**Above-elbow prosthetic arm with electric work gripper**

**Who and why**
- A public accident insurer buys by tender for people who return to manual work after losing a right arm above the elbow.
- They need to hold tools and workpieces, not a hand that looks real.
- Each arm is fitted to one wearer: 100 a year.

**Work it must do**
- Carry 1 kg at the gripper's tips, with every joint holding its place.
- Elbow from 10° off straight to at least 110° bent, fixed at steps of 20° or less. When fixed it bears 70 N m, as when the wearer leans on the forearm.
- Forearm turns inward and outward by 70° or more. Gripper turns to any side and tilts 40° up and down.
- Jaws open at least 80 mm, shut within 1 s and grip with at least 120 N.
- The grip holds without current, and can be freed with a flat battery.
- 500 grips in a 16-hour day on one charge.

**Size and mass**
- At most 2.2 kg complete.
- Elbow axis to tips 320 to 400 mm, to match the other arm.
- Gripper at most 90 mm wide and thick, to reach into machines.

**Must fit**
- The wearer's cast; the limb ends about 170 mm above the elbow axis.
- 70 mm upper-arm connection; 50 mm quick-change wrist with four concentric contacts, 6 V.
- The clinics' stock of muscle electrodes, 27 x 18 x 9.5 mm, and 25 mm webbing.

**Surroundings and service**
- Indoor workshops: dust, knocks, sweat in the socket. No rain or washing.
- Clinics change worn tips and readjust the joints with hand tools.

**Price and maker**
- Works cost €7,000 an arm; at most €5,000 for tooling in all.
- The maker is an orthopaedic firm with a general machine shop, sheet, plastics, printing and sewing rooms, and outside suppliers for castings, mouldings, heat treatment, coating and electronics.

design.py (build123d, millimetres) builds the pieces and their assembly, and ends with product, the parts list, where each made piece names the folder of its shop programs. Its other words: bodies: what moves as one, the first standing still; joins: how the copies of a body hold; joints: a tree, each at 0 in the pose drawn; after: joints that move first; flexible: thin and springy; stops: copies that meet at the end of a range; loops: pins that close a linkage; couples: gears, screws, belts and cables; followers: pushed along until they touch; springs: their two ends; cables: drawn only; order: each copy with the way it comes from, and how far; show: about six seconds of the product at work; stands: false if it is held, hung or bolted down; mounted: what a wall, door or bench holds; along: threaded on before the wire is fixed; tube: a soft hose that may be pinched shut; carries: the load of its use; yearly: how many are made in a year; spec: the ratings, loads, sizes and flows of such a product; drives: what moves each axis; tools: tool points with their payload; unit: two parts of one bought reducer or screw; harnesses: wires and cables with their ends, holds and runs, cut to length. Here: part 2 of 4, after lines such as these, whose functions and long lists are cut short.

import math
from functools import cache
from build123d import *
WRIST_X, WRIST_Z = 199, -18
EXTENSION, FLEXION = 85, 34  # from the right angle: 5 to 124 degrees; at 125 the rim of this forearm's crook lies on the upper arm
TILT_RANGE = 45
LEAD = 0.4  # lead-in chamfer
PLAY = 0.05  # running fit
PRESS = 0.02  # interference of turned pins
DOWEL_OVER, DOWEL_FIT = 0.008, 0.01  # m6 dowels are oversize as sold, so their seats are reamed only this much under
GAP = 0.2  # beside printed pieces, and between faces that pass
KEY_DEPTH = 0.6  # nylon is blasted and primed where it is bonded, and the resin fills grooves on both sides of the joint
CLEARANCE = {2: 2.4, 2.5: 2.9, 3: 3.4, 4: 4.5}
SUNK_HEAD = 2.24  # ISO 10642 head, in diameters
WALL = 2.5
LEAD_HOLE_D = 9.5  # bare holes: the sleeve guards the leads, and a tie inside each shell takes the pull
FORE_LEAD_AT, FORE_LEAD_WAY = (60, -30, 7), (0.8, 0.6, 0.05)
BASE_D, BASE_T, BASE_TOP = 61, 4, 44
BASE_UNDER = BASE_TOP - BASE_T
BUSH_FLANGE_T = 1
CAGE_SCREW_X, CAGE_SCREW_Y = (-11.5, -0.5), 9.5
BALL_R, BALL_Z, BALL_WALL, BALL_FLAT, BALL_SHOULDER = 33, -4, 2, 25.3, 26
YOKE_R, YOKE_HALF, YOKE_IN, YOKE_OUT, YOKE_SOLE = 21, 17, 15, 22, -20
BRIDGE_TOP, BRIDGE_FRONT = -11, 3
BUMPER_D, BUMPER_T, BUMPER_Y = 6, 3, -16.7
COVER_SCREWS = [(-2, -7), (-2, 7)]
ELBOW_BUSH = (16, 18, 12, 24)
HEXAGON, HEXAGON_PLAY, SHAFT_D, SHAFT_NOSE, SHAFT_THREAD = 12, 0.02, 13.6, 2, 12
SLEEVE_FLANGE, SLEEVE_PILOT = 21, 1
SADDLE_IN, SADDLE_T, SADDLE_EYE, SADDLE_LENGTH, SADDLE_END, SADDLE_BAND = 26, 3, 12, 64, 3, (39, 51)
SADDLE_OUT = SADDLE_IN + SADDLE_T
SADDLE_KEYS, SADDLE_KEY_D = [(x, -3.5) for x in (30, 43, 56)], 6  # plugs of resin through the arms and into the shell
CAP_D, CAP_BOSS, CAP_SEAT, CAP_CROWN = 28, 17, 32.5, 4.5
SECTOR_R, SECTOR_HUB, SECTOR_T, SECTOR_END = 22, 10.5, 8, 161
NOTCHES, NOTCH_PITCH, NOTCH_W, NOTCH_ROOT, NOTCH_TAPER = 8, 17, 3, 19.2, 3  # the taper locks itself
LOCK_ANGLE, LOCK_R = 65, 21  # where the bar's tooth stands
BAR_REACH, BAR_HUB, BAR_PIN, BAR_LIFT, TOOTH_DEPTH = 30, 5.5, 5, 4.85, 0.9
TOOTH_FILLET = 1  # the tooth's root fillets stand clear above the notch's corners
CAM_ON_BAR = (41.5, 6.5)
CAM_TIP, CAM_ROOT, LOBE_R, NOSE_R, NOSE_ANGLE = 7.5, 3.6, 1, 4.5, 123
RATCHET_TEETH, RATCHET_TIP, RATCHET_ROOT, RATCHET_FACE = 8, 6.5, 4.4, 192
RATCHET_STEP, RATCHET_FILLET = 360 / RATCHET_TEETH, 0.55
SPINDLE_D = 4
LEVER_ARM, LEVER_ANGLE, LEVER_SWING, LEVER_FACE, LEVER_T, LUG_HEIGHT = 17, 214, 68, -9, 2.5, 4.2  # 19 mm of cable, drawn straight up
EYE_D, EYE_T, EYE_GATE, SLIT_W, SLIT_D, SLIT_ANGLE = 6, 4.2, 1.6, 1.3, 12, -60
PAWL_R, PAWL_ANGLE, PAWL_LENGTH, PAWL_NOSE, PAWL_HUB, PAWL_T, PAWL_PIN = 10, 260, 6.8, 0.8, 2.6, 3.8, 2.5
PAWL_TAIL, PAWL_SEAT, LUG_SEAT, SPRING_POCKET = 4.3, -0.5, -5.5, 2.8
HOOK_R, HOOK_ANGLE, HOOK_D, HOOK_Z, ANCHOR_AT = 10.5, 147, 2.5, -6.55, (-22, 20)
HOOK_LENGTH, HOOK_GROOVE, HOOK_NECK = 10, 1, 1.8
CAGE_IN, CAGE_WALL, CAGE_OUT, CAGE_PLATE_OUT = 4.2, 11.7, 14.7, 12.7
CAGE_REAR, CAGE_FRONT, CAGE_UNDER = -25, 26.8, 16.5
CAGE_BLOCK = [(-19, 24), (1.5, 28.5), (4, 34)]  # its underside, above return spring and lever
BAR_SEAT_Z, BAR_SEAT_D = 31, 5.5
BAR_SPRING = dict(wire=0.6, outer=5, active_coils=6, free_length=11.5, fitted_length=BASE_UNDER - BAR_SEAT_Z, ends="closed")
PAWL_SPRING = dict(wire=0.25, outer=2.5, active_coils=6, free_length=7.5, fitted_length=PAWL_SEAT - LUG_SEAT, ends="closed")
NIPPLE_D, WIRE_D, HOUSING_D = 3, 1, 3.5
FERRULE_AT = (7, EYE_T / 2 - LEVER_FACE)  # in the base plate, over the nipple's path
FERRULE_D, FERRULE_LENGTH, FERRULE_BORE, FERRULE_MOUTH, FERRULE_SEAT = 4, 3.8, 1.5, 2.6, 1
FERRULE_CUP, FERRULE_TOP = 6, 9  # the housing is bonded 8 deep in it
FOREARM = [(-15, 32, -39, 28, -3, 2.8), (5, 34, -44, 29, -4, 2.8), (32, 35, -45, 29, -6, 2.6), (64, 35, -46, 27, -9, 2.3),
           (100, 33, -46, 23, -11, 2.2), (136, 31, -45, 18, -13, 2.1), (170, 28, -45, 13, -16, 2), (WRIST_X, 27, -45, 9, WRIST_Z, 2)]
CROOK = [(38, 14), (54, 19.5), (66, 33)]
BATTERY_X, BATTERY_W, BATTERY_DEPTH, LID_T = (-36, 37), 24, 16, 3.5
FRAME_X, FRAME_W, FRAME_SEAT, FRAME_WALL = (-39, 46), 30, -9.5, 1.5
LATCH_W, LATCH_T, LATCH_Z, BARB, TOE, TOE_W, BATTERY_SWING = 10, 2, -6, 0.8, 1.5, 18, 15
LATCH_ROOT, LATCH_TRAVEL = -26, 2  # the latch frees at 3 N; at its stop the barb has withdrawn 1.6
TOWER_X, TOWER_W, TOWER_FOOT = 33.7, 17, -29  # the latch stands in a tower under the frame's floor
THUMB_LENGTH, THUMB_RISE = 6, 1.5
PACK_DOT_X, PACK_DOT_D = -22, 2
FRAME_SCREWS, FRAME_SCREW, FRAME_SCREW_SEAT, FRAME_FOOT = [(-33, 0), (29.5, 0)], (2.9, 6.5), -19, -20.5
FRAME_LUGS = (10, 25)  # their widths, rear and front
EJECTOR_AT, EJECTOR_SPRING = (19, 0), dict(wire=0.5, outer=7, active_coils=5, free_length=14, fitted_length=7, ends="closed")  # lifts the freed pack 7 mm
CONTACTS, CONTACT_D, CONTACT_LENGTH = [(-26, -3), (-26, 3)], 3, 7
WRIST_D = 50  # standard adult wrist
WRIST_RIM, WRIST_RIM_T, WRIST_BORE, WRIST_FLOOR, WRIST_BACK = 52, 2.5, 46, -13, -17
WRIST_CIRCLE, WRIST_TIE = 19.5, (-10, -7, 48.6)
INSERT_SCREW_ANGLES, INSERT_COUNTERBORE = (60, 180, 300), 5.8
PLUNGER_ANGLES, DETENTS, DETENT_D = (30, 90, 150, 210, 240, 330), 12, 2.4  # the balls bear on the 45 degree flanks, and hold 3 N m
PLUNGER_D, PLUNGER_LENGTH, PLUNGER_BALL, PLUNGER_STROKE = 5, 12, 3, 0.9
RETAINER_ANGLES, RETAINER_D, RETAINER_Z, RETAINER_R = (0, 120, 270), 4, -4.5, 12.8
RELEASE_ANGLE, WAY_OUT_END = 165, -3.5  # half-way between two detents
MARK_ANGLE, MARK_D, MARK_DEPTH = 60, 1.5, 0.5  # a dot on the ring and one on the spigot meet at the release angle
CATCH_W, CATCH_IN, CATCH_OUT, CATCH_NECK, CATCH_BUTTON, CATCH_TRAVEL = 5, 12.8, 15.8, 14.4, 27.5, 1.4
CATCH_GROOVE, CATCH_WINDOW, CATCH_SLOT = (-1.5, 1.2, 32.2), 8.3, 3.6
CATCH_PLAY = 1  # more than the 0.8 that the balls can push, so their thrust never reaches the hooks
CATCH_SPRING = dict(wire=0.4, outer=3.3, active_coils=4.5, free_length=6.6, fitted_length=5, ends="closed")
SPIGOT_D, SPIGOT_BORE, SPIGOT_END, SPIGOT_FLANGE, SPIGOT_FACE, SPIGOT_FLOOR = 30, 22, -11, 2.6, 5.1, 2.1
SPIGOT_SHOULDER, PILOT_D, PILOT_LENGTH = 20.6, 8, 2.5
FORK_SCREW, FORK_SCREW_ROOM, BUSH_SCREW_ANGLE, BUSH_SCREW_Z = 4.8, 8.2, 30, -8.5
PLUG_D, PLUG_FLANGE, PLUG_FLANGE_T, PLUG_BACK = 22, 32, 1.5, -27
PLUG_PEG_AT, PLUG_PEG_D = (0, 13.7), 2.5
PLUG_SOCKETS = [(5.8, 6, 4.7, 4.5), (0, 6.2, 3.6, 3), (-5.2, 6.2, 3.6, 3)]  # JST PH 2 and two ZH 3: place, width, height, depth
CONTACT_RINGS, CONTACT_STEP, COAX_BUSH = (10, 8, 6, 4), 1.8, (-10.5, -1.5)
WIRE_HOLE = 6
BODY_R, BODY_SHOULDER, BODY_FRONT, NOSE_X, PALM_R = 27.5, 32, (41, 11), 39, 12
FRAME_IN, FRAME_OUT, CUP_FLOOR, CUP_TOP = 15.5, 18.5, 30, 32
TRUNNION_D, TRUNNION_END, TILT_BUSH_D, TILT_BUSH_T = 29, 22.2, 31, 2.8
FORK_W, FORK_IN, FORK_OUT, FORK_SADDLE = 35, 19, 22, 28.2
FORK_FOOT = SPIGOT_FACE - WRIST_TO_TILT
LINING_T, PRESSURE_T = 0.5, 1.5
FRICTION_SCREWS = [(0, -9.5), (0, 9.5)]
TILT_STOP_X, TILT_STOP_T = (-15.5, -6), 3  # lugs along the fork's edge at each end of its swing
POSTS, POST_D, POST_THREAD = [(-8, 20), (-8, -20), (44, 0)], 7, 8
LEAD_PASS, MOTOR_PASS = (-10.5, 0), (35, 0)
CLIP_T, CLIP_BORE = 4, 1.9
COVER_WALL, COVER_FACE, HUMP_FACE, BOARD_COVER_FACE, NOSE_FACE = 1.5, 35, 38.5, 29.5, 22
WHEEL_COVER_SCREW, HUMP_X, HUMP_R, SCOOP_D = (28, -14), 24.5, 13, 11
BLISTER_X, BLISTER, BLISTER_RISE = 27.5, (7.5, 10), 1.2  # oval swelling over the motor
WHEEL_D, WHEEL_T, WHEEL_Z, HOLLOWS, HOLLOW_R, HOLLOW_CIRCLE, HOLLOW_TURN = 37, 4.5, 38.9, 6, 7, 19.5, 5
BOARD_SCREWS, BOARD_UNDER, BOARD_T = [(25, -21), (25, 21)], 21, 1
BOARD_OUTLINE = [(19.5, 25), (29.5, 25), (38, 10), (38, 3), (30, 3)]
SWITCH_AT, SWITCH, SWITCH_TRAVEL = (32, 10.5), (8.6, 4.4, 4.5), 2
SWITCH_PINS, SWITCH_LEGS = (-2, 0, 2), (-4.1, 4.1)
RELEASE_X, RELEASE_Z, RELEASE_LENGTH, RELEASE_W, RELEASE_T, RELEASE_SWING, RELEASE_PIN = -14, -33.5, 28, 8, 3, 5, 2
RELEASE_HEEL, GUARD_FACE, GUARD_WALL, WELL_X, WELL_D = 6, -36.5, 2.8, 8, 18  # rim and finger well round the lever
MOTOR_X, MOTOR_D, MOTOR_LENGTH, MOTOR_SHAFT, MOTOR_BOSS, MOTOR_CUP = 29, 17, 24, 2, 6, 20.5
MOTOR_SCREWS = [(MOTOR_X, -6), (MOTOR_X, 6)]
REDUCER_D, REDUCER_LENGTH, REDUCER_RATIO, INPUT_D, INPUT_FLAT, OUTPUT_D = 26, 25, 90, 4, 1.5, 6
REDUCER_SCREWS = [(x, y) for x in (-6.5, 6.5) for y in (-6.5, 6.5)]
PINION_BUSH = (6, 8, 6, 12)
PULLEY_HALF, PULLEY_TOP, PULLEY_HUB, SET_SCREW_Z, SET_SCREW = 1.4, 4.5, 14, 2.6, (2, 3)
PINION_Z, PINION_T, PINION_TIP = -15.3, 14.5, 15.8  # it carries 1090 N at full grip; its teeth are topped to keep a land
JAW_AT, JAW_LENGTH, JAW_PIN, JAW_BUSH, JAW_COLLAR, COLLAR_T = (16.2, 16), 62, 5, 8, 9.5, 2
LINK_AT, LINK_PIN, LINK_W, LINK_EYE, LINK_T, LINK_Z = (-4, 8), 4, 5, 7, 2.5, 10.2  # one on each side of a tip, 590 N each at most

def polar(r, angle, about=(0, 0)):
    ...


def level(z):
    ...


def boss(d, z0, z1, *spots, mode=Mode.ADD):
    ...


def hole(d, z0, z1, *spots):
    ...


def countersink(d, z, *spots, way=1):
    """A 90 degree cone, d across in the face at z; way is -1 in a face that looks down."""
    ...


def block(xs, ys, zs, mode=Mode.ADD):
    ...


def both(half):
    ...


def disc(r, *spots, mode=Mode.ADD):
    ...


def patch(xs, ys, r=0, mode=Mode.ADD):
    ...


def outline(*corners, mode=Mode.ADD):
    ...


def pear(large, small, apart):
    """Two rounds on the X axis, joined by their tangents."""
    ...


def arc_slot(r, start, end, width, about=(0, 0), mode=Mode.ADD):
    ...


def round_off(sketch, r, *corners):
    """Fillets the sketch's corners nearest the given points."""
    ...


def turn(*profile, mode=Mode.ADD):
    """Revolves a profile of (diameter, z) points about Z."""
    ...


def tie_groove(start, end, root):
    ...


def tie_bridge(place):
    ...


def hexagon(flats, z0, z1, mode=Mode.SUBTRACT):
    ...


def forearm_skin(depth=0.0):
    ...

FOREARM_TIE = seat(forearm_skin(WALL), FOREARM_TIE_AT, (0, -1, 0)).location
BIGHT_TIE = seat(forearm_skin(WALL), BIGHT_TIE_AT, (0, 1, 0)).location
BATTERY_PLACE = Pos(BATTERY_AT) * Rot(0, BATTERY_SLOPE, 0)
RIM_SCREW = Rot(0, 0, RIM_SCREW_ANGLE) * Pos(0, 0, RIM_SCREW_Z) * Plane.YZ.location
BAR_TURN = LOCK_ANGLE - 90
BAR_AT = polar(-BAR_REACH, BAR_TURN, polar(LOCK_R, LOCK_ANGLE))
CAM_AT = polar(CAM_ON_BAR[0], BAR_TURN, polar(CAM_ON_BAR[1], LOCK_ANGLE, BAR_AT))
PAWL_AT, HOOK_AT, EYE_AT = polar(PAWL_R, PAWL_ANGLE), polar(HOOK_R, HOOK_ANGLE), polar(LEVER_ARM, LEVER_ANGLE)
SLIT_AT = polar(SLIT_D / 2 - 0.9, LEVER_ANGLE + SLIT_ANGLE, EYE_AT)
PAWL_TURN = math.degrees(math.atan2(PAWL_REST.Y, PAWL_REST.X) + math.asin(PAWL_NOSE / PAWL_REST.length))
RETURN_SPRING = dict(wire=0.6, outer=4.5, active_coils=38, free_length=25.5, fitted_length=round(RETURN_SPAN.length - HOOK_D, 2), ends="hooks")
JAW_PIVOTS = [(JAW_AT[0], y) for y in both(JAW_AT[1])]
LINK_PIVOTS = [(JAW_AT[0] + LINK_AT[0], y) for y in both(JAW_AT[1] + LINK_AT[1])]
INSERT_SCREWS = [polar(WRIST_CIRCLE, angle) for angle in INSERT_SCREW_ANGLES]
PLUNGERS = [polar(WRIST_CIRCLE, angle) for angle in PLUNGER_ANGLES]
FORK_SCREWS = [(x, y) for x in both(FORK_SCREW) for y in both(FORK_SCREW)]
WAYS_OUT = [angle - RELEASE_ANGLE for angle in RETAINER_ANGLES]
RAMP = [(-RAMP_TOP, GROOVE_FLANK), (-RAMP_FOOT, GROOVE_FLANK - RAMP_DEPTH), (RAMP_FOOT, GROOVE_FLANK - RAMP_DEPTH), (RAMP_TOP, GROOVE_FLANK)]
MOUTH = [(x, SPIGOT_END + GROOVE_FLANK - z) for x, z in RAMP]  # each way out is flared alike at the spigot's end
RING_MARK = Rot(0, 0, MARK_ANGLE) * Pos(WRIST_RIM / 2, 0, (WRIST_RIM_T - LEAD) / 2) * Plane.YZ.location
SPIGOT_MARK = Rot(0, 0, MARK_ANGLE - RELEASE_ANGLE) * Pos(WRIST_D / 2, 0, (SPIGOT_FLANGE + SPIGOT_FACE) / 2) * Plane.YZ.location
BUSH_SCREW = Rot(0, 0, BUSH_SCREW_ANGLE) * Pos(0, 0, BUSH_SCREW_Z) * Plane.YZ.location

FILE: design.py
def make_elbow_cover():
    top = BASE_TOP - GAP
    with BuildPart() as cover:
        for depth, mode in ((0, Mode.ADD), (BALL_WALL, Mode.SUBTRACT)):
            r, flat = BALL_R - depth, BALL_FLAT - depth
            with BuildPart(mode=mode):
                with BuildSketch(Plane.XZ):
                    with BuildLine():
                        CenterArc((0, BALL_Z), r, -90, 90)
                        Polyline((r, BALL_Z), (r, top), (0, top), (0, BALL_Z - r))
                    make_face()
                revolve(axis=Axis.Z)
                with BuildSketch(Plane.YZ) as front_view:  # flats for the forearm's ears
                    edge = [(flat, -2 * BALL_R), (flat, BALL_SHOULDER + depth / 2), (r + 3, top)]
                    outline(*edge, *[(-y, z) for y, z in edge[::-1]])
                    round_off(front_view, 15, *[(y, BALL_SHOULDER) for y in both(flat)])
                extrude(amount=2 * BALL_R, both=True, mode=Mode.INTERSECT)
        with Locations(Plane.XZ):
            hole(SLEEVE_FLANGE + 1, *both(BALL_R))
        boss(9, BALL_Z - BALL_R + 3, YOKE_SOLE, *COVER_SCREWS)
        hole(CLEARANCE[3], YOKE_SOLE - BALL_WALL, YOKE_SOLE, *COVER_SCREWS)
        hole(6.2, BALL_Z - BALL_R, YOKE_SOLE - BALL_WALL, *COVER_SCREWS)
        with Locations(RIM_SCREW):
            boss(BASE_T, BASE_D / 2 + PLAY, BALL_R - 1, (0, -0.1))
            hole(CLEARANCE[2], 0, BALL_R)
            countersink(SUNK_HEAD * 2, BALL_R)
    return cover.part


def make_cable_ferrule():
    with BuildPart() as ferrule:
        turn((FERRULE_BORE, (FERRULE_MOUTH - FERRULE_BORE) / 2 - FERRULE_LENGTH), (FERRULE_MOUTH, -FERRULE_LENGTH), (FERRULE_D - 0.6, -FERRULE_LENGTH),
             (FERRULE_D, 0.3 - FERRULE_LENGTH), (FERRULE_D, 0), (FERRULE_CUP, 0), (FERRULE_CUP, FERRULE_TOP),
             (HOUSING_D + 0.1, FERRULE_TOP), (HOUSING_D + 0.1, FERRULE_SEAT), (FERRULE_BORE, FERRULE_SEAT))
    return ferrule.part


def elbow_shaft_round():
    end = SADDLE_OUT + SHAFT_NOSE
    with BuildPart() as shaft:
        boss(SHAFT_D, *both(end))
        chamfer(shaft.edges().filter_by(GeomType.CIRCLE), SHAFT_NOSE)
        for way in (-1, 1):
            hole(4, way * end, way * (end - SHAFT_THREAD))
    return shaft.part


def make_elbow_shaft():
    """Its ground flats drive sector and saddle, its turned corners carry the sleeves, and its nose leads it in."""
    with BuildPart() as shaft:
        add(elbow_shaft_round())
        hexagon(HEXAGON - HEXAGON_PLAY, *both(CAP_SEAT), mode=Mode.INTERSECT)
    return shaft.part


def make_sleeve():
    """Journal of the hexagon shaft, and spacer between sector and saddle."""
    d, start, shoulder = ELBOW_BUSH[0] - PLAY, SECTOR_T / 2 - SLEEVE_PILOT, YOKE_OUT + BUSH_FLANGE_T + 0.1
    with BuildPart() as sleeve:
        turn((0, start), (d - 2 * LEAD, start), (d, start + LEAD), (d, shoulder), (SLEEVE_FLANGE, shoulder),
             (SLEEVE_FLANGE, SADDLE_IN - LEAD), (SLEEVE_FLANGE - 2 * LEAD, SADDLE_IN), (0, SADDLE_IN))
        hole(SHAFT_D + PLAY, start, SADDLE_IN)
    return sleeve.part


def lock_tooth(width, tip, r):
    """A notch or the tooth in it, on +X and pointing at the elbow axis; the width holds at the lock's radius."""
    flank = [(x, width / 2 + (x - LOCK_R) * math.tan(math.radians(NOTCH_TAPER))) for x in (tip, SECTOR_R + 2)]
    with BuildSketch(mode=Mode.PRIVATE) as tooth:
        outline(*flank, *[(x, -y) for x, y in flank[::-1]])
        fillet(tooth.vertices().group_by(Axis.X)[0], r)
    return tooth.sketch


def make_lock_sector():
    with BuildPart() as sector:
        with BuildSketch():
            Circle(SECTOR_R)
            with Locations(Rot(0, 0, EXTENSION)):  # the face that meets the bumper
                patch((BRIDGE_FRONT + BUMPER_T, 2 * SECTOR_R), both(2 * SECTOR_R), mode=Mode.INTERSECT)
            with BuildSketch(mode=Mode.PRIVATE) as heel:  # the face that meets the stop pin
                Circle(SECTOR_R)
                outline((0, 0), polar(2 * SECTOR_R, EXTENSION), polar(2 * SECTOR_R, SECTOR_END), mode=Mode.INTERSECT)
            add(heel.sketch)
            Circle(SECTOR_HUB)
            with PolarLocations(0, NOTCHES, LOCK_ANGLE - FLEXION, NOTCHES * NOTCH_PITCH):
                add(lock_tooth(NOTCH_W, NOTCH_ROOT, 1), mode=Mode.SUBTRACT)
            RegularPolygon(HEXAGON / 2, 6, major_radius=False, mode=Mode.SUBTRACT)
        extrude(amount=SECTOR_T / 2, both=True)
        for way in (-1, 1):  # the sleeves' noses centre it before the shaft goes in
            hole(ELBOW_BUSH[0] + PLAY, way * SECTOR_T / 2, way * (SECTOR_T / 2 - SLEEVE_PILOT))
    return sector.part


def make_locking_bar():
    """The load runs straight from tooth to pivot. The nose keeps the cam in a hollow, or on a lobe by its dimple, while the pawl goes back."""
    nose = polar(CAM_ROOT + NOSE_R, NOSE_ANGLE, CAM_ON_BAR)
    neck, belly = BAR_REACH + 2.8, SECTOR_R + GAP + TOOTH_FILLET
    with BuildPart() as bar:
        with BuildSketch() as side_view:
            outline((0, -BAR_HUB), (neck, -2), (neck, 8), nose, polar(NOSE_R, 110, nose), polar(BAR_HUB, 110))
            disc(belly, (BAR_REACH, -LOCK_R), mode=Mode.SUBTRACT)
            disc(CAM_TIP + 2 * GAP, CAM_ON_BAR, mode=Mode.SUBTRACT)
            Circle(BAR_HUB)
            disc(NOSE_R, nose)
            with Locations((BAR_REACH, -LOCK_R)):
                add(lock_tooth(NOTCH_W - PLAY, LOCK_R - TOOTH_DEPTH, 0.3), rotation=90)
            round_off(side_view, TOOTH_FILLET, *[(BAR_REACH + x, belly - LOCK_R) for x in both(NOTCH_W / 2)])
            with Locations(Rot(0, 0, -BAR_LIFT)):
                disc(LOBE_R + 0.1, polar(CAM_TIP - LOBE_R - 0.1, NOSE_ANGLE, CAM_ON_BAR), mode=Mode.SUBTRACT)
            with Locations(Rot(0, 0, -BAR_TURN) * Pos(-BAR_AT[0], -BAR_AT[1])):  # spring seat under the stud
                patch(both(BAR_SEAT_D / 2 + 0.8), (BAR_SEAT_Z, BASE_TOP), 1, mode=Mode.SUBTRACT)
        extrude(amount=SECTOR_T / 2, both=True)
        hole(BAR_PIN + PLAY, *both(SECTOR_T))
    return bar.part


def make_ratchet_cam():
    """Four lobes beside eight teeth: one pull of the cable lifts the bar, the next drops it."""
    x, y = polar(CAM_TIP - LOBE_R, 45)
    hollow = ((x - CAM_ROOT) ** 2 + y * y - LOBE_R ** 2) / (2 * (x - CAM_ROOT + LOBE_R))
    touch = Vector(x, y) + (Vector(CAM_ROOT + hollow, 0) - Vector(x, y)).normalized() * LOBE_R
    step = -SECTOR_T / 2 - 0.3
    with BuildPart() as cam:
        with BuildSketch(level(step)):
            with PolarLocations(0, 4, NOSE_ANGLE + BAR_TURN):
                outline((0, 0), (x, -y), (touch.X, -touch.Y), (touch.X, touch.Y), (x, y))
                disc(hollow, (CAM_ROOT + hollow, 0), mode=Mode.SUBTRACT)
                disc(LOBE_R, (x, y))
        extrude(amount=SECTOR_T / 2 - step)
        with BuildSketch(level(step)) as teeth:
            faces = [RATCHET_FACE + k * RATCHET_STEP for k in range(RATCHET_TEETH)]
            outline(*[polar(r, angle) for angle in faces for r in (RATCHET_TIP, RATCHET_ROOT)])
            round_off(teeth, RATCHET_FILLET, *[polar(RATCHET_ROOT, angle) for angle in faces])
        extrude(amount=LEVER_FACE + GAP - step)
        hole(SPINDLE_D + PLAY, LEVER_FACE, SECTOR_T)
    return cam.part


def make_lock_lever():
    """The cable's barrel nipple swivels in a slit eye, and slides out of it when the wire is turned to the gate."""
    on_pawl = Pos(PAWL_AT) * Rot(0, 0, PAWL_TURN)
    lug = (LUG_SEAT - 1.8, LUG_SEAT + 0.8), (PAWL_TAIL - 2.3, PAWL_TAIL + 2.3)
    with BuildPart() as lever:
        with BuildSketch():
            Circle(4.5)
            with Locations(Rot(0, 0, LEVER_ANGLE)):
                outline((0, -4.5), (LEVER_ARM, -2.4), (LEVER_ARM, 2.4), (0, 4.5))
            add(pear(4.5, 2.8, HOOK_R), rotation=HOOK_ANGLE)
            outline(polar(4.5, PAWL_ANGLE + 90), polar(3, PAWL_ANGLE + 90, PAWL_AT), polar(PAWL_R + 4, PAWL_ANGLE - 15), polar(2.4, LEVER_ANGLE + 90, EYE_AT))
            with Locations(on_pawl):
                patch((lug[0][0], 2), (-2.5, lug[1][1]), 0.5)
        extrude(amount=-LEVER_T)
        boss(EYE_D, -EYE_T, 0, EYE_AT)
        with BuildSketch():
            with Locations(on_pawl):
                patch(*lug, 0.5)
        extrude(amount=LUG_HEIGHT)
        with Locations(on_pawl * Plane.YZ.location):
            hole(SPRING_POCKET, LUG_SEAT, 0, (PAWL_TAIL, 0.1 + PAWL_T / 2))
        hole(SPINDLE_D - DOWEL_FIT, -LEVER_T, 0)
        hole(PAWL_PIN, -LEVER_T, 0, PAWL_AT)
        hole(HOOK_D - PRESS, -LEVER_T, 0, HOOK_AT)
        hole(NIPPLE_D + 0.1, -EYE_T, 0, EYE_AT)
        hole(SLIT_D, -(EYE_T + SLIT_W) / 2, -(EYE_T - SLIT_W) / 2, SLIT_AT)
        with Locations(Rot(0, 0, LEVER_ANGLE)):
            block((LEVER_ARM, LEVER_ARM + EYE_D), both(EYE_GATE / 2), (-EYE_T / 2, 0), mode=Mode.SUBTRACT)
    return lever.part


def make_cable_nipple():
    with BuildPart() as nipple:
        boss(NIPPLE_D, *both(2))
        with Locations(Plane.YZ):
            hole(WIRE_D, *both(NIPPLE_D))
    return nipple.part


def make_pawl():
    with BuildPart() as pawl:
        with BuildSketch():
            Circle(PAWL_HUB)
            outline((0, PAWL_NOSE), polar(PAWL_HUB, -75), polar(PAWL_NOSE, -75, (PAWL_LENGTH, 0)), (PAWL_LENGTH, PAWL_NOSE))
            disc(PAWL_NOSE, (PAWL_LENGTH, 0))
            patch((PAWL_SEAT - 0.8, PAWL_SEAT + 1.8), (-PAWL_TAIL - 2.2, 0), 0.4)
        extrude(amount=PAWL_T)
        hole(3, 0, PAWL_T)
        with Locations(Plane.YZ):
            hole(SPRING_POCKET, LUG_SEAT, PAWL_SEAT, (-PAWL_TAIL, PAWL_T / 2))
    return pawl.part


def make_pawl_pin():
    head, shank = PAWL_T + GAP, PAWL_PIN + PRESS
    with BuildPart() as pin:
        turn((0, -LEVER_T + 0.1), (shank - 0.6, -LEVER_T + 0.1), (shank, -LEVER_T + 0.4), (shank, 0), (3 - PLAY, 0), (3 - PLAY, head), (4.5, head), (4.5, head + 0.7), (0, head + 0.7))
    return pin.part


def make_anchor_pin():
    """The return spring's hook lies in its groove."""
    neck = HOOK_Z + CAGE_OUT - GAP
    with BuildPart() as pin:
        turn((0, 0), (HOOK_D - 0.6, 0), (HOOK_D, 0.3), (HOOK_D, HOOK_LENGTH), (0, HOOK_LENGTH))
        tie_groove(neck - HOOK_GROOVE / 2, neck + HOOK_GROOVE / 2, HOOK_NECK)
    return pin.part


def make_lock_cage():
    """The lever's spring pin runs in the curved slot, whose ends are the lever's stops."""
    overrun, sweep = math.degrees(GAP / HOOK_R), LEVER_ARM - EYE_D / 2 + 1
    with BuildPart() as cage:
        with BuildSketch(level(-CAGE_OUT)) as wall:
            disc(sweep, CAM_AT)
            patch((CAGE_REAR, CAGE_FRONT), (0, BASE_UNDER), mode=Mode.INTERSECT)
            patch((CAGE_REAR, CAGE_FRONT), (CAGE_UNDER, BASE_UNDER))
            round_off(wall, 3, (CAGE_REAR, CAGE_UNDER), (CAM_AT[0] - sweep, CAGE_UNDER))
            arc_slot(HOOK_R, HOOK_ANGLE - LEVER_SWING + overrun, HOOK_ANGLE - overrun, HOOK_D + 2 * GAP, CAM_AT, mode=Mode.SUBTRACT)
        extrude(amount=CAGE_OUT - CAGE_IN)
        with BuildSketch(level(-CAGE_WALL)):  # room for lever, pawl, wire and return spring
            outline((CAGE_REAR - 1, CAGE_BLOCK[0][1]), *CAGE_BLOCK, (CAGE_BLOCK[-1][0], BASE_TOP), (CAGE_FRONT + 1, BASE_TOP), (CAGE_FRONT + 1, 0), (CAGE_REAR - 1, 0))
        extrude(amount=CAGE_WALL, mode=Mode.SUBTRACT)
        with BuildSketch(level(LEVER_FACE - EYE_T - GAP)):  # the track of the lever's eye
            arc_slot(LEVER_ARM, LEVER_ANGLE - LEVER_SWING, LEVER_ANGLE, EYE_D + 4 * GAP, CAM_AT)
        extrude(amount=CAGE_WALL, mode=Mode.SUBTRACT)
        block([FERRULE_AT[0] + x for x in both(2.5)], (CAM_AT[1] + 6, BASE_UNDER), (-CAGE_WALL - 0.7, 0), mode=Mode.SUBTRACT)  # and of the wire above it
        hole(BAR_PIN - DOWEL_FIT, -CAGE_OUT, 0, BAR_AT)
        hole(SPINDLE_D + PLAY, -CAGE_OUT, 0, CAM_AT)
        hole(HOOK_D - PRESS, -CAGE_OUT, 0, ANCHOR_AT)
        with Locations(Rot(-90, 0, 0)):
            hole(3, BASE_UNDER - 7, BASE_UNDER, *[(x, CAGE_SCREW_Y) for x in CAGE_SCREW_X])
    return cage.part


def make_cage_plate():
    with BuildPart() as plate:
        with BuildSketch(level(CAGE_IN)) as wall:
            corners = [(CAGE_REAR, 25), (8, 25), (18, 14.5), (CAGE_FRONT, 14.5), (CAGE_FRONT, 27)]
            outline((12, BASE_UNDER), (CAGE_REAR, BASE_UNDER), *corners)
            round_off(wall, 4.5, *corners)
        extrude(amount=CAGE_PLATE_OUT - CAGE_IN)
        hole(BAR_PIN + PLAY, 0, CAGE_PLATE_OUT, BAR_AT)
        hole(SPINDLE_D + PLAY, 0, CAGE_PLATE_OUT, CAM_AT)
        with Locations(Rot(-90, 0, 0)):
            hole(3, BASE_UNDER - 7, BASE_UNDER, *[(x, -CAGE_SCREW_Y) for x in CAGE_SCREW_X])
    return plate.part


def coil(wire, outer, fitted_length, **_):
    return washer(outer - 2 * wire, outer, fitted_length)


def make_bar_spring():
    return coil(**BAR_SPRING)


def make_pawl_spring():
    return coil(**PAWL_SPRING)


def make_return_spring():
    return coil(**RETURN_SPRING)


def make_bumper():
    with BuildPart() as bumper:
        turn((0, -5), (3, -5), (3, 0), (BUMPER_D, 0), (BUMPER_D - 1, BUMPER_T), (0, BUMPER_T))
    return bumper.part


# ---- Forearm

def saddle_arm():
    with BuildSketch(mode=Mode.PRIVATE) as arm:
        Circle(SADDLE_EYE)
        outline((0, -SADDLE_EYE), (SADDLE_LENGTH, -SADDLE_EYE), (SADDLE_LENGTH, SADDLE_END), polar(SADDLE_EYE, 82))
        fillet(arm.vertices().group_by(Axis.X)[-1], 4)
        RegularPolygon(HEXAGON / 2, 6, major_radius=False, mode=Mode.SUBTRACT)
        disc(SADDLE_KEY_D / 2, *SADDLE_KEYS, mode=Mode.SUBTRACT)
    return arm.sketch


def make_saddle():
    with BuildPart() as saddle:
        for start in (SADDLE_IN, -SADDLE_OUT):
            with BuildSketch(level(start)):
                add(saddle_arm())
            extrude(amount=SADDLE_T)
        with BuildSketch(level(SADDLE_IN) * Rot(90, 0, 0) * Pos(0, 0, SADDLE_EYE)):
            patch(SADDLE_BAND, (0, SADDLE_T))
        revolve(axis=Axis((0, -SADDLE_EYE, 0), (1, 0, 0)), revolution_arc=180)
    return saddle.part


def make_pivot_cap():
    neck, crown = CAP_SEAT + GAP - SADDLE_OUT, CAP_SEAT + CAP_CROWN - SADDLE_OUT
    with BuildPart() as cap:
        with BuildSketch(Plane.XZ):
            with BuildLine():
                Polyline((5, crown), (0, crown), (0, 0), (CAP_BOSS / 2, 0), (CAP_BOSS / 2, neck), (CAP_D / 2, neck), (CAP_D / 2, neck + 1))
                RadiusArc((5, crown), (CAP_D / 2, neck + 1), 24)
            make_face()
        revolve(axis=Axis.Z)
        hole(CLEARANCE[4], 0, crown)
        hole(SHAFT_D + 2 * GAP, 0, SHAFT_NOSE + 0.5)
        countersink(SUNK_HEAD * 4, crown)
    return cap.part


def make_forearm_shell():
    """Bonded over the saddle and the wrist ring."""
    ear, pad = CAP_D / 2, SADDLE_OUT + 0.1
    with BuildPart() as shell:
        add(forearm_skin())
        with BuildPart(mode=Mode.SUBTRACT):
            add(forearm_skin(WALL))
            for way in (-1, 1):  # flat beds for the saddle's arms
                block((-2 * ear, SADDLE_LENGTH + 2), (way * pad, way * 2 * pad), (-SADDLE_EYE - 1, 2 * ear), mode=Mode.SUBTRACT)
            block((WRIST_X + WRIST_BACK, WRIST_X + 1), both(WRIST_D), both(WRIST_D), mode=Mode.SUBTRACT)
            with Locations(BATTERY_PLACE):  # lugs for the battery frame
                for (x, _), end, width, way in zip(FRAME_SCREWS, FRAME_X, FRAME_LUGS, (-1, 1)):
                    block((x - 3.5 * way, end + 3 * way), both(width / 2), (FRAME_FOOT - 6, 0), mode=Mode.SUBTRACT)
        block((-2 * ear, CROOK[0][0]), both(pad), (-SADDLE_EYE - 1, 2 * ear), mode=Mode.SUBTRACT)
        with Locations(Plane.YZ):
            hole(WRIST_D + GAP, WRIST_X + WRIST_BACK - 1, WRIST_X, (0, WRIST_Z))
            hole(WRIST_D + GAP + 2 * KEY_DEPTH, WRIST_X + WRIST_TIE[0], WRIST_X + WRIST_TIE[1], (0, WRIST_Z))
        with Locations(Plane.XZ):
            hole(SADDLE_KEY_D, *both(pad + 2), *SADDLE_KEYS)
        with BuildSketch(Plane.XZ):  # the crook
            with BuildLine():
                ThreePointArc(*CROOK)
                ThreePointArc((FOREARM[0][0] - 1, -8), polar(ear + 0.5, 140), (0, ear + 0.5))
                Line((0, ear + 0.5), CROOK[0])
                Polyline(CROOK[-1], (FOREARM[0][0] - 1, CROOK[-1][1]), (FOREARM[0][0] - 1, -8))
            make_face()
        extrude(amount=WRIST_D, both=True, mode=Mode.SUBTRACT)
        with Locations(Rot(90, 0, 0), Rot(-90, 0, 0)):
            hole(CAP_BOSS + 2 * GAP, SADDLE_IN, WRIST_D)
            hole(CAP_D + 2 * GAP, CAP_SEAT, WRIST_D)
        tie_bridge(FOREARM_TIE)
        tie_bridge(BIGHT_TIE)
        with Locations(Plane(FORE_LEAD_AT, z_dir=FORE_LEAD_WAY)):
            hole(LEAD_HOLE_D, *both(14))
        with BuildSketch(Plane(BATTERY_PLACE).offset(FRAME_SEAT)):
            patch((FRAME_X[0] - GAP, FRAME_X[1] + GAP), both(FRAME_W / 2 + GAP), 3)
        extrude(amount=BATTERY_DEPTH, mode=Mode.SUBTRACT)
        with Locations(BATTERY_PLACE):
            block((FRAME_X[0] + 1, FRAME_X[1] - 4), both(BATTERY_W / 2 + FRAME_WALL + 2 * GAP), (FRAME_FOOT, 0), mode=Mode.SUBTRACT)
            block((TOWER_X - 2 * GAP, FRAME_X[1] - 4), both(TOWER_W / 2 + 2 * GAP), (TOWER_FOOT, 0), mode=Mode.SUBTRACT)
            hole(0.75 * FRAME_SCREW[0], FRAME_FOOT - 6, FRAME_FOOT, *FRAME_SCREWS)
    return shell.part


def make_battery_frame():
    """Unscrewed, it opens the forearm to the leads' tie and plugs."""
    start, end, half = BATTERY_X[0] - GAP, BATTERY_X[1] + GAP, BATTERY_W / 2 + GAP
    floor, well = -BATTERY_DEPTH - 0.5, -BATTERY_DEPTH - EJECTOR_SPRING["fitted_length"]
    with BuildPart() as frame:
        with BuildSketch(level(FRAME_SEAT)):
            patch(FRAME_X, both(FRAME_W / 2), 3)
        extrude(amount=-FRAME_SEAT - LID_T)
        fillet(frame.edges().group_by(Axis.Z)[-1], 0.6)
        with BuildSketch(Plane.XZ):  # cheeks that keep a sleeve off the thumb piece
            outline((end + LEAD, -LID_T), (end + LEAD, 0), (end + 3.5, 0), (FRAME_X[1] - 1, -LID_T))
        extrude(amount=TOE_W / 2, both=True)
        block((start - FRAME_WALL, end + LATCH_T), both(half + FRAME_WALL), (floor - FRAME_WALL, FRAME_SEAT))
        block((TOWER_X, end + LATCH_T), both(TOWER_W / 2), (TOWER_FOOT, floor))
        boss(9, FRAME_FOOT, floor, *FRAME_SCREWS)
        boss(EJECTOR_SPRING["outer"] + 2 * (GAP + FRAME_WALL), well - FRAME_WALL, floor, EJECTOR_AT)
        block((start, end), both(half), (floor, 0), mode=Mode.SUBTRACT)
        block((start - TOE - 0.1, start), both(TOE_W / 2 + 0.5), (LATCH_Z - 2.4, LATCH_Z + GAP), mode=Mode.SUBTRACT)  # pocket for the pack's toe
        block((end - 1, end + LATCH_T + LATCH_TRAVEL), both(LATCH_W / 2 + 1), (LATCH_ROOT, 0), mode=Mode.SUBTRACT)
        block((end, FRAME_X[1]), both(LATCH_W / 2 + 1), (-LID_T, 0), mode=Mode.SUBTRACT)
        with BuildSketch(Plane.XZ) as latch:  # latch with its barb, and a thumb piece that stands proud of the pack
            ridge = [(end + 1.5, THUMB_RISE), (end + 3.5, THUMB_RISE)]
            outline((end - 0.8, LATCH_ROOT), (end, LATCH_ROOT + 0.8), (end, LATCH_Z), (end - GAP - BARB, LATCH_Z), (end, LATCH_Z + 2.5), (end + LEAD, -0.5), *ridge,
                    (end + THUMB_LENGTH, -1), (end + THUMB_LENGTH, 1.2 - LID_T), (end + LATCH_T, 0.8 - LID_T), (end + LATCH_T, LATCH_ROOT))
            round_off(latch, 0.8, *ridge)
        extrude(amount=LATCH_W / 2, both=True)
        with BuildSketch(level(FRAME_FOOT)):
            SlotCenterPoint((CONTACTS[0][0], 0), CONTACTS[1], 2 * CONTACT_D)
        extrude(amount=floor - FRAME_FOOT)
        hole(CONTACT_D + 0.1, -BATTERY_DEPTH - CONTACT_LENGTH, -BATTERY_DEPTH, *CONTACTS)
        hole(EJECTOR_SPRING["outer"] + 2 * GAP, well, floor, EJECTOR_AT)
        hole(6, FRAME_SCREW_SEAT, floor, *FRAME_SCREWS)
        hole(CLEARANCE[3], FRAME_FOOT, floor, *FRAME_SCREWS)
    return frame.part


def make_ejector_spring():
    return coil(**EJECTOR_SPRING)


def make_battery():
    """Its toe, which is too wide for the latch's slot, is hooked in at the rear, and its front is swung down under the latch."""
    with BuildPart() as battery:
        with BuildSketch():
            patch((FRAME_X[0], BATTERY_X[1]), both(FRAME_W / 2), 3)
        extrude(amount=-LID_T)
        fillet(battery.edges().group_by(Axis.Z)[-1], 1.5)
        with BuildSketch(level(-LID_T)):
            patch(BATTERY_X, both(BATTERY_W / 2), 2)
        extrude(amount=LID_T - BATTERY_DEPTH)
        block((BATTERY_X[1] - 1, BATTERY_X[1]), both(LATCH_W / 2 + 1), (LATCH_Z - 0.1, LATCH_Z + 2.5), mode=Mode.SUBTRACT)
        block((BATTERY_X[0] - TOE, BATTERY_X[0]), both(TOE_W / 2), (LATCH_Z - 1.8, LATCH_Z))
        with Locations(Plane.XZ):
            hole(PACK_DOT_D, FRAME_W / 2 - 0.6, FRAME_W, (PACK_DOT_X, 0.6 - LID_T))
        with BuildSketch(Plane.XZ):  # room to swing
            outline((BATTERY_X[0] - GAP, -LID_T), (FRAME_X[0], -LID_T), (FRAME_X[0], 0.8 - LID_T))
            outline((BATTERY_X[1], LATCH_Z - 1), (BATTERY_X[1], -BATTERY_DEPTH), (BATTERY_X[1] - 1.5, -BATTERY_DEPTH))
        extrude(amount=FRAME_W, both=True, mode=Mode.SUBTRACT)
    return battery.part


def make_battery_contact():
    """Drawn with its plunger pressed in 1 mm by the battery."""
    with BuildPart() as contact:
        boss(CONTACT_D, 1.5 - CONTACT_LENGTH, -0.5)
        boss(CONTACT_D / 2, -CONTACT_LENGTH, 0)
    return contact.part


# ---- Wrist

def make_wrist_ring():
    with BuildPart() as ring:
        turn((PLUG_D, WRIST_BACK), (WRIST_D - 2 * LEAD, WRIST_BACK), (WRIST_D, WRIST_BACK + LEAD), (WRIST_D, 0), (WRIST_RIM, 0),
             (WRIST_RIM, WRIST_RIM_T - LEAD), (WRIST_RIM - 2 * LEAD, WRIST_RIM_T), (WRIST_BORE + 2 * LEAD, WRIST_RIM_T), (WRIST_BORE, WRIST_RIM_T - LEAD),
             (WRIST_BORE, WRIST_FLOOR), (PLUG_FLANGE + 1, WRIST_FLOOR), (PLUG_FLANGE + 1, WRIST_FLOOR - PLUG_FLANGE_T), (PLUG_D, WRIST_FLOOR - PLUG_FLANGE_T))
        tie_groove(*WRIST_TIE)
        hole(3, WRIST_BACK, WRIST_FLOOR, *INSERT_SCREWS)
        hole(PLUG_PEG_D, WRIST_BACK, WRIST_FLOOR, PLUG_PEG_AT)
        with Locations(RING_MARK):
            hole(MARK_D, *both(MARK_DEPTH))
    return ring.part

def make_coupling_insert():
    d = WRIST_BORE - PLAY
    with BuildPart() as insert:
        turn((SPIGOT_D, WRIST_FLOOR), (d - 2 * LEAD, WRIST_FLOOR), (d, WRIST_FLOOR + LEAD), (d, WRIST_RIM_T),
             (SPIGOT_D + 2 * LEAD, WRIST_RIM_T), (SPIGOT_D, WRIST_RIM_T - LEAD))
        hole(CLEARANCE[3], WRIST_FLOOR, WRIST_RIM_T, *INSERT_SCREWS)
        hole(INSERT_COUNTERBORE, -1, WRIST_RIM_T, *INSERT_SCREWS)
        hole(CATCH_GROOVE[2], *CATCH_GROOVE[:2])
        hole(PLUNGER_D, WRIST_FLOOR, WRIST_RIM_T, *PLUNGERS)
        with Locations(*[Rot(0, 0, angle) * Plane.YZ.location for angle in RETAINER_ANGLES]):
            hole(RETAINER_D - DOWEL_FIT, 0, d, (0, RETAINER_Z))
    return insert.part


def coupling_spigot(d):
    """A bayonet: the retainers run in its groove and, being unevenly spaced, all three meet their ways out at the release angle only.

    There it rides 0.8 out on the ramps, clear of the balls, and the catches alone hold it; a twist of 2 N m either way draws it home."""
    root, groove = 2 * (RETAINER_R - GAP), RETAINER_D / 2 + PLAY
    pilot, end = PILOT_D - 0.03, SPIGOT_FACE + PILOT_LENGTH  # lines up both fork halves
    with BuildPart() as spigot:
        turn((WIRE_HOLE, SPIGOT_FLOOR), (SPIGOT_SHOULDER, SPIGOT_FLOOR), (SPIGOT_SHOULDER, COAX_BUSH[1]), (SPIGOT_BORE, COAX_BUSH[1]),
             (SPIGOT_BORE, SPIGOT_END + LEAD), (SPIGOT_BORE + 2 * LEAD, SPIGOT_END),
             (d - 2, SPIGOT_END), (d, SPIGOT_END + 1), (d, RETAINER_Z - groove), (root, RETAINER_Z - groove), (root, RETAINER_Z + groove),
             (d, RETAINER_Z + groove), (d, SPIGOT_FLANGE), (WRIST_D, SPIGOT_FLANGE), (WRIST_D, SPIGOT_FACE),
             (pilot, SPIGOT_FACE), (pilot, end - LEAD), (pilot - 2 * LEAD, end), (WIRE_HOLE, end))
        fillet(spigot.edges().filter_by(GeomType.CIRCLE).filter_by_position(Axis.Z, SPIGOT_FLANGE - 0.1, SPIGOT_FLANGE + 0.1).sort_by(SortBy.RADIUS)[0], 0.5)
        with BuildSketch(level(SPIGOT_END)):
            with Locations(*[Rot(0, 0, angle) for angle in WAYS_OUT]):
                patch((root / 2 - 1, d), both(RETAINER_D / 2 + GAP), 1.6)
        extrude(amount=WAY_OUT_END - SPIGOT_END, mode=Mode.SUBTRACT)
        for angle in WAYS_OUT:
            with BuildSketch(Plane(Rot(0, 0, angle) * Plane.YZ.offset(root / 2).location)):
                outline(*RAMP, (0, RETAINER_Z))
                outline(*MOUTH, (0, SPIGOT_END - 2))
            extrude(amount=RETAINER_D, mode=Mode.SUBTRACT)
        with BuildSketch(level(CATCH_GROOVE[0])):  # the walls of these windows are the catches' stops
            with PolarLocations(0, 2):
                patch(both(CATCH_WINDOW / 2), (CATCH_IN - CATCH_TRAVEL, CATCH_OUT), 1.6)
        extrude(amount=SPIGOT_FACE - CATCH_GROOVE[0], mode=Mode.SUBTRACT)
        countersink(DETENT_D, SPIGOT_FLANGE, *[polar(WRIST_CIRCLE, 360 * k / DETENTS) for k in range(DETENTS)], way=-1)
        hole(FORK_SCREW_ROOM, COAX_BUSH[1], SPIGOT_FLOOR, *FORK_SCREWS)
        hole(CLEARANCE[3], SPIGOT_FLOOR, SPIGOT_FACE, *FORK_SCREWS)
        countersink(SUNK_HEAD * 3, SPIGOT_FLOOR, *FORK_SCREWS, way=-1)
        with Locations(BUSH_SCREW):
            hole(SET_SCREW[0], 0, d)
        with Locations(SPIGOT_MARK):
            hole(MARK_D, *both(MARK_DEPTH))
    return spigot.part


def make_coupling_spigot():
    return coupling_spigot(SPIGOT_D - PLAY)


def make_wrist_catch():
    """Its hook runs free in the insert's groove. The gripper comes off only with both buttons pressed, at 4 N each."""
    foot, hook, arm = CATCH_GROOVE[0] + GAP, CATCH_GROOVE[1] - CATCH_PLAY, SPIGOT_FACE + PLAY
    top = SPIGOT_FACE + CATCH_SLOT - 0.1
    with BuildPart() as catch:
        with BuildSketch() as side_view:
            outline((foot, CATCH_IN), (foot, CATCH_OUT - 1.2), (hook - 0.3, CATCH_OUT), (hook, CATCH_OUT), (hook, CATCH_NECK), (SPIGOT_FLANGE + 0.1, CATCH_NECK),
                    (SPIGOT_FLANGE + 0.1, CATCH_OUT), (arm, CATCH_OUT), (arm, CATCH_BUTTON), (top, CATCH_BUTTON), (top, CATCH_IN))
            round_off(side_view, 0.8, *[(x, CATCH_NECK) for x in (hook, SPIGOT_FLANGE)], (arm, CATCH_BUTTON), (top, CATCH_BUTTON))
            disc(0.8, (arm - 0.5, CATCH_OUT + 0.5), mode=Mode.SUBTRACT)  # corner relief
        extrude(amount=CATCH_W / 2, both=True)
    return catch.part


def make_catch_spring():
    return coil(**CATCH_SPRING)


def make_coaxial_plug():
    """The peg under its flange keeps it from turning with the gripper."""
    with BuildPart() as plug:
        boss(PLUG_D - 0.1, PLUG_BACK, WRIST_FLOOR)
        boss(PLUG_FLANGE, WRIST_FLOOR - PLUG_FLANGE_T, WRIST_FLOOR)
        boss(PLUG_PEG_D - 0.1, WRIST_BACK + 0.5, WRIST_FLOOR, PLUG_PEG_AT)
        for k, d in enumerate(CONTACT_RINGS, 1):
            boss(d, WRIST_FLOOR, COAX_BUSH[0] + k * CONTACT_STEP)
        for y, width, height, depth in PLUG_SOCKETS:
            block(both(width / 2), (y - height / 2, y + height / 2), (PLUG_BACK, PLUG_BACK + depth), mode=Mode.SUBTRACT)
    return plug.part


def make_coaxial_bush():
    with BuildPart() as bush:
        boss(SPIGOT_BORE - 0.1, *COAX_BUSH)
        for k, d in enumerate(CONTACT_RINGS, 1):
            hole(d + 0.1, COAX_BUSH[0], COAX_BUSH[0] + k * CONTACT_STEP + GAP)
    return bush.part


# ---- Gripper body

def body_outline(inset=0.0, nose=True):
    r, (x, y) = BODY_R - inset, BODY_FRONT
    edge = [(0, r), (BODY_SHOULDER - inset / 2, r), (x - inset, y)]
    with BuildSketch(mode=Mode.PRIVATE) as body:
        outline(*edge, *[(u, -v) for u, v in edge[::-1]])
        fillet(body.vertices().filter_by(lambda corner: corner.X > 1), 10 - inset)
        Circle(r)
        if nose:
            disc(PALM_R - inset, (NOSE_X, 0))
    return body.sketch


def fork_sweep():
    """Where the fork's arms swing under the covers."""
    with BuildSketch(mode=Mode.PRIVATE) as sweep:
        Circle(FORK_W / 2 + 0.5)
        with Locations(*[Rot(0, 0, angle) for angle in (-TILT_RANGE, 0, TILT_RANGE)]):
            patch((-2 * BODY_R, 0), both(FORK_W / 2 + 0.5))
    return sweep.sketch


def make_fork_half():
    with BuildPart() as fork:
        with BuildSketch(Plane.YZ.offset(FORK_FOOT)):
            Circle(WRIST_D / 2)
            patch(both(FORK_W / 2), (0, FORK_OUT))
            patch(both(WRIST_D), (0, FORK_OUT), mode=Mode.INTERSECT)
            Circle(PILOT_D / 2, mode=Mode.SUBTRACT)
            disc(1.5, *[(y, FORK_SCREW) for y in both(FORK_SCREW)], mode=Mode.SUBTRACT)
        extrude(amount=10)
        hole(2 * FORK_SADDLE, 0, FORK_IN)
        with BuildSketch(level(FORK_IN)):
            Circle(FORK_W / 2)
            patch((FORK_FOOT, 0), both(FORK_W / 2))
            Circle(TILT_BUSH_D / 2, mode=Mode.SUBTRACT)
        extrude(amount=FORK_OUT - FORK_IN)
        with BuildSketch(Plane.YZ.offset(FORK_FOOT)):  # half of each catch's slot
            with PolarLocations(0, 2):
                patch((CATCH_IN - CATCH_SPRING["fitted_length"], WRIST_D), both(CATCH_W / 2 + PLAY), 0.8)
        extrude(amount=CATCH_SLOT, mode=Mode.SUBTRACT)
    return fork.part


def make_tilt_bush():
    d = TILT_BUSH_D + 0.04
    with BuildPart() as bush:
        turn((TRUNNION_D, 0), (d, 0), (d, TILT_BUSH_T - 0.3), (d - 0.6, TILT_BUSH_T), (TRUNNION_D, TILT_BUSH_T))
    return bush.part


def make_drive_frame():
    """Motor and reducer hang in its two cups; the larger is also the tilt trunnion."""
    motor = (MOTOR_X, 0)
    with BuildPart() as frame:
        with BuildSketch(level(FRAME_IN)):
            add(body_outline())
        extrude(amount=FRAME_OUT - FRAME_IN)
        boss(TRUNNION_D - 2 * PLAY, FRAME_OUT, CUP_TOP)
        boss(MOTOR_CUP, FRAME_OUT, CUP_TOP, motor)
        boss(JAW_BUSH, FRAME_OUT, FORK_OUT, *JAW_PIVOTS)
        hole(REDUCER_D + 2 * GAP, FRAME_IN, CUP_FLOOR)
        hole(MOTOR_D + 2 * GAP, FRAME_IN, CUP_FLOOR, motor)
        hole(2 * INPUT_D, CUP_FLOOR, CUP_TOP)
        hole(MOTOR_BOSS, CUP_FLOOR, CUP_TOP, motor)
        for d, face, spots in ((2.5, CUP_TOP, REDUCER_SCREWS), (2, CUP_TOP, MOTOR_SCREWS), (3, FRAME_OUT, POSTS)):
            hole(CLEARANCE[d], FRAME_IN, face, *spots)
            countersink(SUNK_HEAD * d, face, *spots)
        hole(JAW_PIN - DOWEL_FIT, FRAME_IN, FORK_OUT, *JAW_PIVOTS)
        hole(LINK_PIN - DOWEL_FIT, FRAME_IN, FRAME_OUT, *LINK_PIVOTS)
        hole(2, FRAME_IN, FRAME_OUT, WHEEL_COVER_SCREW)
    return frame.part


def make_board_frame():
    with BuildPart() as frame:
        with BuildSketch(level(-FRAME_OUT)):
            add(body_outline())
        extrude(amount=FRAME_OUT - FRAME_IN)
        boss(TRUNNION_D - 2 * PLAY, -TRUNNION_END, -FRAME_OUT)
        boss(5, -BOARD_UNDER, -FRAME_OUT, *BOARD_SCREWS)
        with BuildSketch(level(-TRUNNION_END)):  # tilt stops
            for way in (-1, 1):
                with Locations(Rot(0, 0, -way * TILT_RANGE) * Pos(0, way * (FORK_W + TILT_STOP_T) / 2)):
                    patch(TILT_STOP_X, both(TILT_STOP_T / 2), 1)
        extrude(amount=TRUNNION_END - FRAME_OUT)
        for d, spots in ((PINION_BUSH[1], [(0, 0)]), (JAW_PIN + PLAY, JAW_PIVOTS), (LINK_PIN + PLAY, LINK_PIVOTS),
                         (WIRE_HOLE, [LEAD_PASS, MOTOR_PASS]), (4, FRICTION_SCREWS), (2, BOARD_SCREWS), (CLEARANCE[3], POSTS)):
            hole(d, -TRUNNION_END, -FRAME_IN, *spots)
        hole(PINION_BUSH[3] + 0.5, -FRAME_IN - BUSH_FLANGE_T, -FRAME_IN)
        countersink(SUNK_HEAD * 3, -FRAME_OUT, *POSTS, way=-1)
    return frame.part


def make_post():
    with BuildPart() as post:
        boss(POST_D, *both(FRAME_IN))
        chamfer(post.edges().filter_by(GeomType.CIRCLE), LEAD)
        for way in (-1, 1):
            hole(3, way * FRAME_IN, way * (FRAME_IN - POST_THREAD))
    return post.part


def make_gripper_back():
    """Closes the frames toward the wrist; the wires swing in its slot."""
    liner, span = WIRE_HOLE - 0.6, (-TRUNNION_END, PLAY - FRAME_IN + CLIP_T)
    with BuildPart() as back:
        with BuildSketch():
            Circle(BODY_R)
            Circle(BODY_R - COVER_WALL, mode=Mode.SUBTRACT)
            disc(POST_D / 2 + 2, *POSTS[:2])
            patch((1, 2 * BODY_R), both(2 * BODY_R), mode=Mode.SUBTRACT)
            disc((POST_D + GAP) / 2, *POSTS[:2], mode=Mode.SUBTRACT)
        extrude(amount=FRAME_IN - PLAY, both=True)
        with BuildSketch():
            outline((0, 0), *[polar(2 * BODY_R, 180 + angle) for angle in both(TILT_RANGE + 7)])
        extrude(amount=WIRE_HOLE / 2 + 1, both=True, mode=Mode.SUBTRACT)
        with BuildSketch(level(PLAY - FRAME_IN)):  # a slit clip holds them clear of the pinion and lines the frame's hole
            patch((1 - BODY_R, LEAD_PASS[0]), both(liner / 2))
        extrude(amount=CLIP_T)
        boss(liner, *span, LEAD_PASS)
        hole(CLIP_BORE, *span, LEAD_PASS)
        hole(PINION_TIP + 1, -FRAME_IN - GAP, 0)
        hole(liner - 2, -TRUNNION_END, -FRAME_IN, LEAD_PASS)
        block((LEAD_PASS[0] - 0.4, LEAD_PASS[0] + 0.4), (0, liner), span, mode=Mode.SUBTRACT)
    return back.part


def make_palm_guard():
    with BuildPart() as guard:
        with BuildSketch():
            disc(PALM_R, (NOSE_X, 0))
            disc(PALM_R - COVER_WALL, (NOSE_X, 0), mode=Mode.SUBTRACT)
            patch((0, NOSE_X - 3), both(BODY_R), mode=Mode.SUBTRACT)
            patch((POSTS[2][0], NOSE_X + PALM_R - 1), both(3))
            disc(POST_D / 2 + 1.2, POSTS[2])
            disc((POST_D + GAP) / 2, POSTS[2], mode=Mode.SUBTRACT)
        extrude(amount=FRAME_IN - PLAY, both=True)
        with BuildSketch(level(FRAME_IN - PLAY)):  # a cradle on the motor keeps it from turning
            disc(PALM_R - 1, (NOSE_X, 0))
            patch((0, NOSE_X - 6), both(BODY_R), mode=Mode.SUBTRACT)
            disc(MOTOR_D / 2 + 0.1, (MOTOR_X, 0), mode=Mode.SUBTRACT)
            disc((POST_D + GAP) / 2, POSTS[2], mode=Mode.SUBTRACT)
        extrude(amount=-3)
    return guard.part


def hump(inset):
    """Outline of the swelling over the belt."""
    return pear(WHEEL_D / 2 + 5.5 - inset, HUMP_R - inset, HUMP_X)


def cover_shell(face):
    """What both side covers share, standing on the frame's outer face."""
    with BuildPart(mode=Mode.PRIVATE) as cover:
        with BuildSketch(level(FRAME_OUT)):
            add(body_outline(nose=False))
        extrude(amount=face - FRAME_OUT)
        fillet(cover.edges().group_by(Axis.Z)[-1], 3)
        with BuildPart() as nose:
            boss(2 * PALM_R, FRAME_OUT, NOSE_FACE + 2, (NOSE_X, 0))
            fillet(nose.edges().group_by(Axis.Z)[-1], 4)
        with BuildPart(mode=Mode.SUBTRACT) as room:
            with BuildSketch(level(FRAME_OUT)):
                add(body_outline(COVER_WALL, nose=False))
            extrude(amount=face - COVER_WALL - FRAME_OUT)
            fillet(room.edges().group_by(Axis.Z)[-1], 3 - COVER_WALL)
        with BuildSketch(level(FRAME_OUT)):
            add(fork_sweep())
        extrude(amount=FORK_OUT + 2 * GAP - FRAME_OUT, mode=Mode.SUBTRACT)
    return cover.part


def make_wheel_cover():
    """It sits on the bosses of the jaw pins, and lifts off over the hand wheel."""
    top = HUMP_FACE + COVER_WALL
    with BuildPart() as cover:
        add(cover_shell(COVER_FACE))
        with BuildSketch(level(COVER_FACE)):
            add(hump(0))
        extrude(amount=top - COVER_FACE)
        fillet(cover.edges().group_by(Axis.Z)[-1], 4)
        with BuildPart() as blister:
            with BuildSketch(level(COVER_FACE)):
                with Locations((BLISTER_X, 0)):
                    Ellipse(*BLISTER)
            extrude(amount=top + BLISTER_RISE - COVER_FACE)
            fillet(blister.edges().group_by(Axis.Z)[-1], 2)
        boss(JAW_BUSH + 4, FRAME_OUT, COVER_FACE - 0.5, *JAW_PIVOTS)
        hole(JAW_BUSH + 2 * GAP, FRAME_OUT, FORK_OUT + 2 * GAP, *JAW_PIVOTS)
        with BuildSketch(level(CUP_TOP)):
            add(hump(2.7))
        extrude(amount=HUMP_FACE + GAP - CUP_TOP, mode=Mode.SUBTRACT)
        hole(WHEEL_D + 1.6, FRAME_OUT, HUMP_FACE + 2)
        hole(SCOOP_D, HUMP_FACE + 1, top + BLISTER_RISE, (WHEEL_D / 2, 0))  # thumb scoop
        boss(6.6, FRAME_OUT, COVER_FACE - 0.5, WHEEL_COVER_SCREW)
        hole(CLEARANCE[2], FRAME_OUT, HUMP_FACE, WHEEL_COVER_SCREW)
        hole(4.2, FRAME_OUT + 3, HUMP_FACE + 2, WHEEL_COVER_SCREW)
    return cover.part


def make_board_cover():
    with BuildPart() as cover:
        add(cover_shell(BOARD_COVER_FACE), rotation=(180, 0, 0))
        boss(6.4, -BOARD_COVER_FACE + 1, -BOARD_UNDER - BOARD_T, *BOARD_SCREWS)
        hole(CLEARANCE[2], -BOARD_COVER_FACE, -BOARD_UNDER, *BOARD_SCREWS)
        hole(4.2, -BOARD_COVER_FACE, -BOARD_UNDER - BOARD_T - 3, *BOARD_SCREWS)
        with Locations((*SWITCH_AT, -BOARD_COVER_FACE)):
            Box(2.5, 3 + SWITCH_TRAVEL, 4, mode=Mode.SUBTRACT)
        hole(RELEASE_PIN + 1, -BOARD_COVER_FACE, -BOARD_UNDER)
        with BuildSketch(level(GUARD_FACE)):  # the release lever lies 1.5 under this rim, where only a fingertip reaches it
            for wall, mode in ((GUARD_WALL, Mode.ADD), (0, Mode.SUBTRACT)):
                patch((RELEASE_X - RELEASE_HEEL - 0.5 - wall, WELL_X), both(RELEASE_W / 2 + GAP + wall), wall, mode=mode)
                disc(WELL_D / 2 + wall, (WELL_X, 0), mode=mode)
        extrude(amount=-BOARD_COVER_FACE - GUARD_FACE)
        fillet(cover.faces().sort_by(Axis.Z)[0].outer_wire().edges(), 1.5)
        with Locations(Plane.XZ):
            hole(RELEASE_PIN + 0.1, *both(WELL_D), (RELEASE_X, RELEASE_Z))
    return cover.part


def make_release_lever():
    """Pressed against the cover, it pushes the reducer's sprung pin in by 1.2 and frees the grip; its heel is the rest stop."""
    with BuildPart() as lever:
        with BuildSketch(Plane.XZ):
            Circle(2.5)
            patch((-RELEASE_HEEL, RELEASE_LENGTH + 1), both(RELEASE_T / 2), 1)
            patch((-RELEASE_HEEL, -3.5), (0, -BOARD_COVER_FACE - RELEASE_Z), 0.5)
            Circle(RELEASE_PIN / 2 + 0.1, mode=Mode.SUBTRACT)
        extrude(amount=RELEASE_W / 2, both=True)
    return lever.part


def make_friction_washer():
    return washer(TRUNNION_D + GAP, FORK_W, LINING_T)


def make_pressure_plate():
    with BuildPart() as plate:
        with BuildSketch():
            Circle(FORK_W / 2)
            disc(CLEARANCE[4] / 2, *FRICTION_SCREWS, mode=Mode.SUBTRACT)
            patch((LEAD_PASS[0] - 3.5, 3.5), both(3.5), 3, mode=Mode.SUBTRACT)
        extrude(amount=PRESSURE_T)
    return plate.part


def make_control_board():
    """Seen from its parts' side, which faces the inner cover."""
    with BuildPart() as board:
        with BuildSketch():
            outline(*BOARD_OUTLINE, *[(x, -y) for x, y in BOARD_OUTLINE[::-1]])
            fillet(vertices(), 1)
        extrude(amount=BOARD_T)
        hole(2.2, 0, BOARD_T, *BOARD_SCREWS)
        for d, legs in ((0.8, SWITCH_PINS), (1.5, SWITCH_LEGS)):
            hole(d, 0, BOARD_T, *[(SWITCH_AT[0], y - SWITCH_AT[1]) for y in legs])
    return board.part


def make_switch_body():
    length, width, height = SWITCH
    with BuildPart() as body:
        block(both(length / 2), both(width / 2), (0, height))
        block(both(1.1 + SWITCH_TRAVEL / 2), both(0.85), (height - 1, height), mode=Mode.SUBTRACT)
        with Locations(*[(x, 0, -1.2) for x in SWITCH_PINS]):
            Box(0.6, 0.4, 4)
        with Locations(*[(x, 0, -1) for x in SWITCH_LEGS]):
            Box(0.3, 1.1, 4)
    return body.part


def make_switch_knob():
    with BuildPart() as knob:
        with Locations((-SWITCH_TRAVEL / 2, 0)):
            block(both(1), both(0.75), (SWITCH[2] - 0.95, SWITCH[2] + 4))
    return knob.part
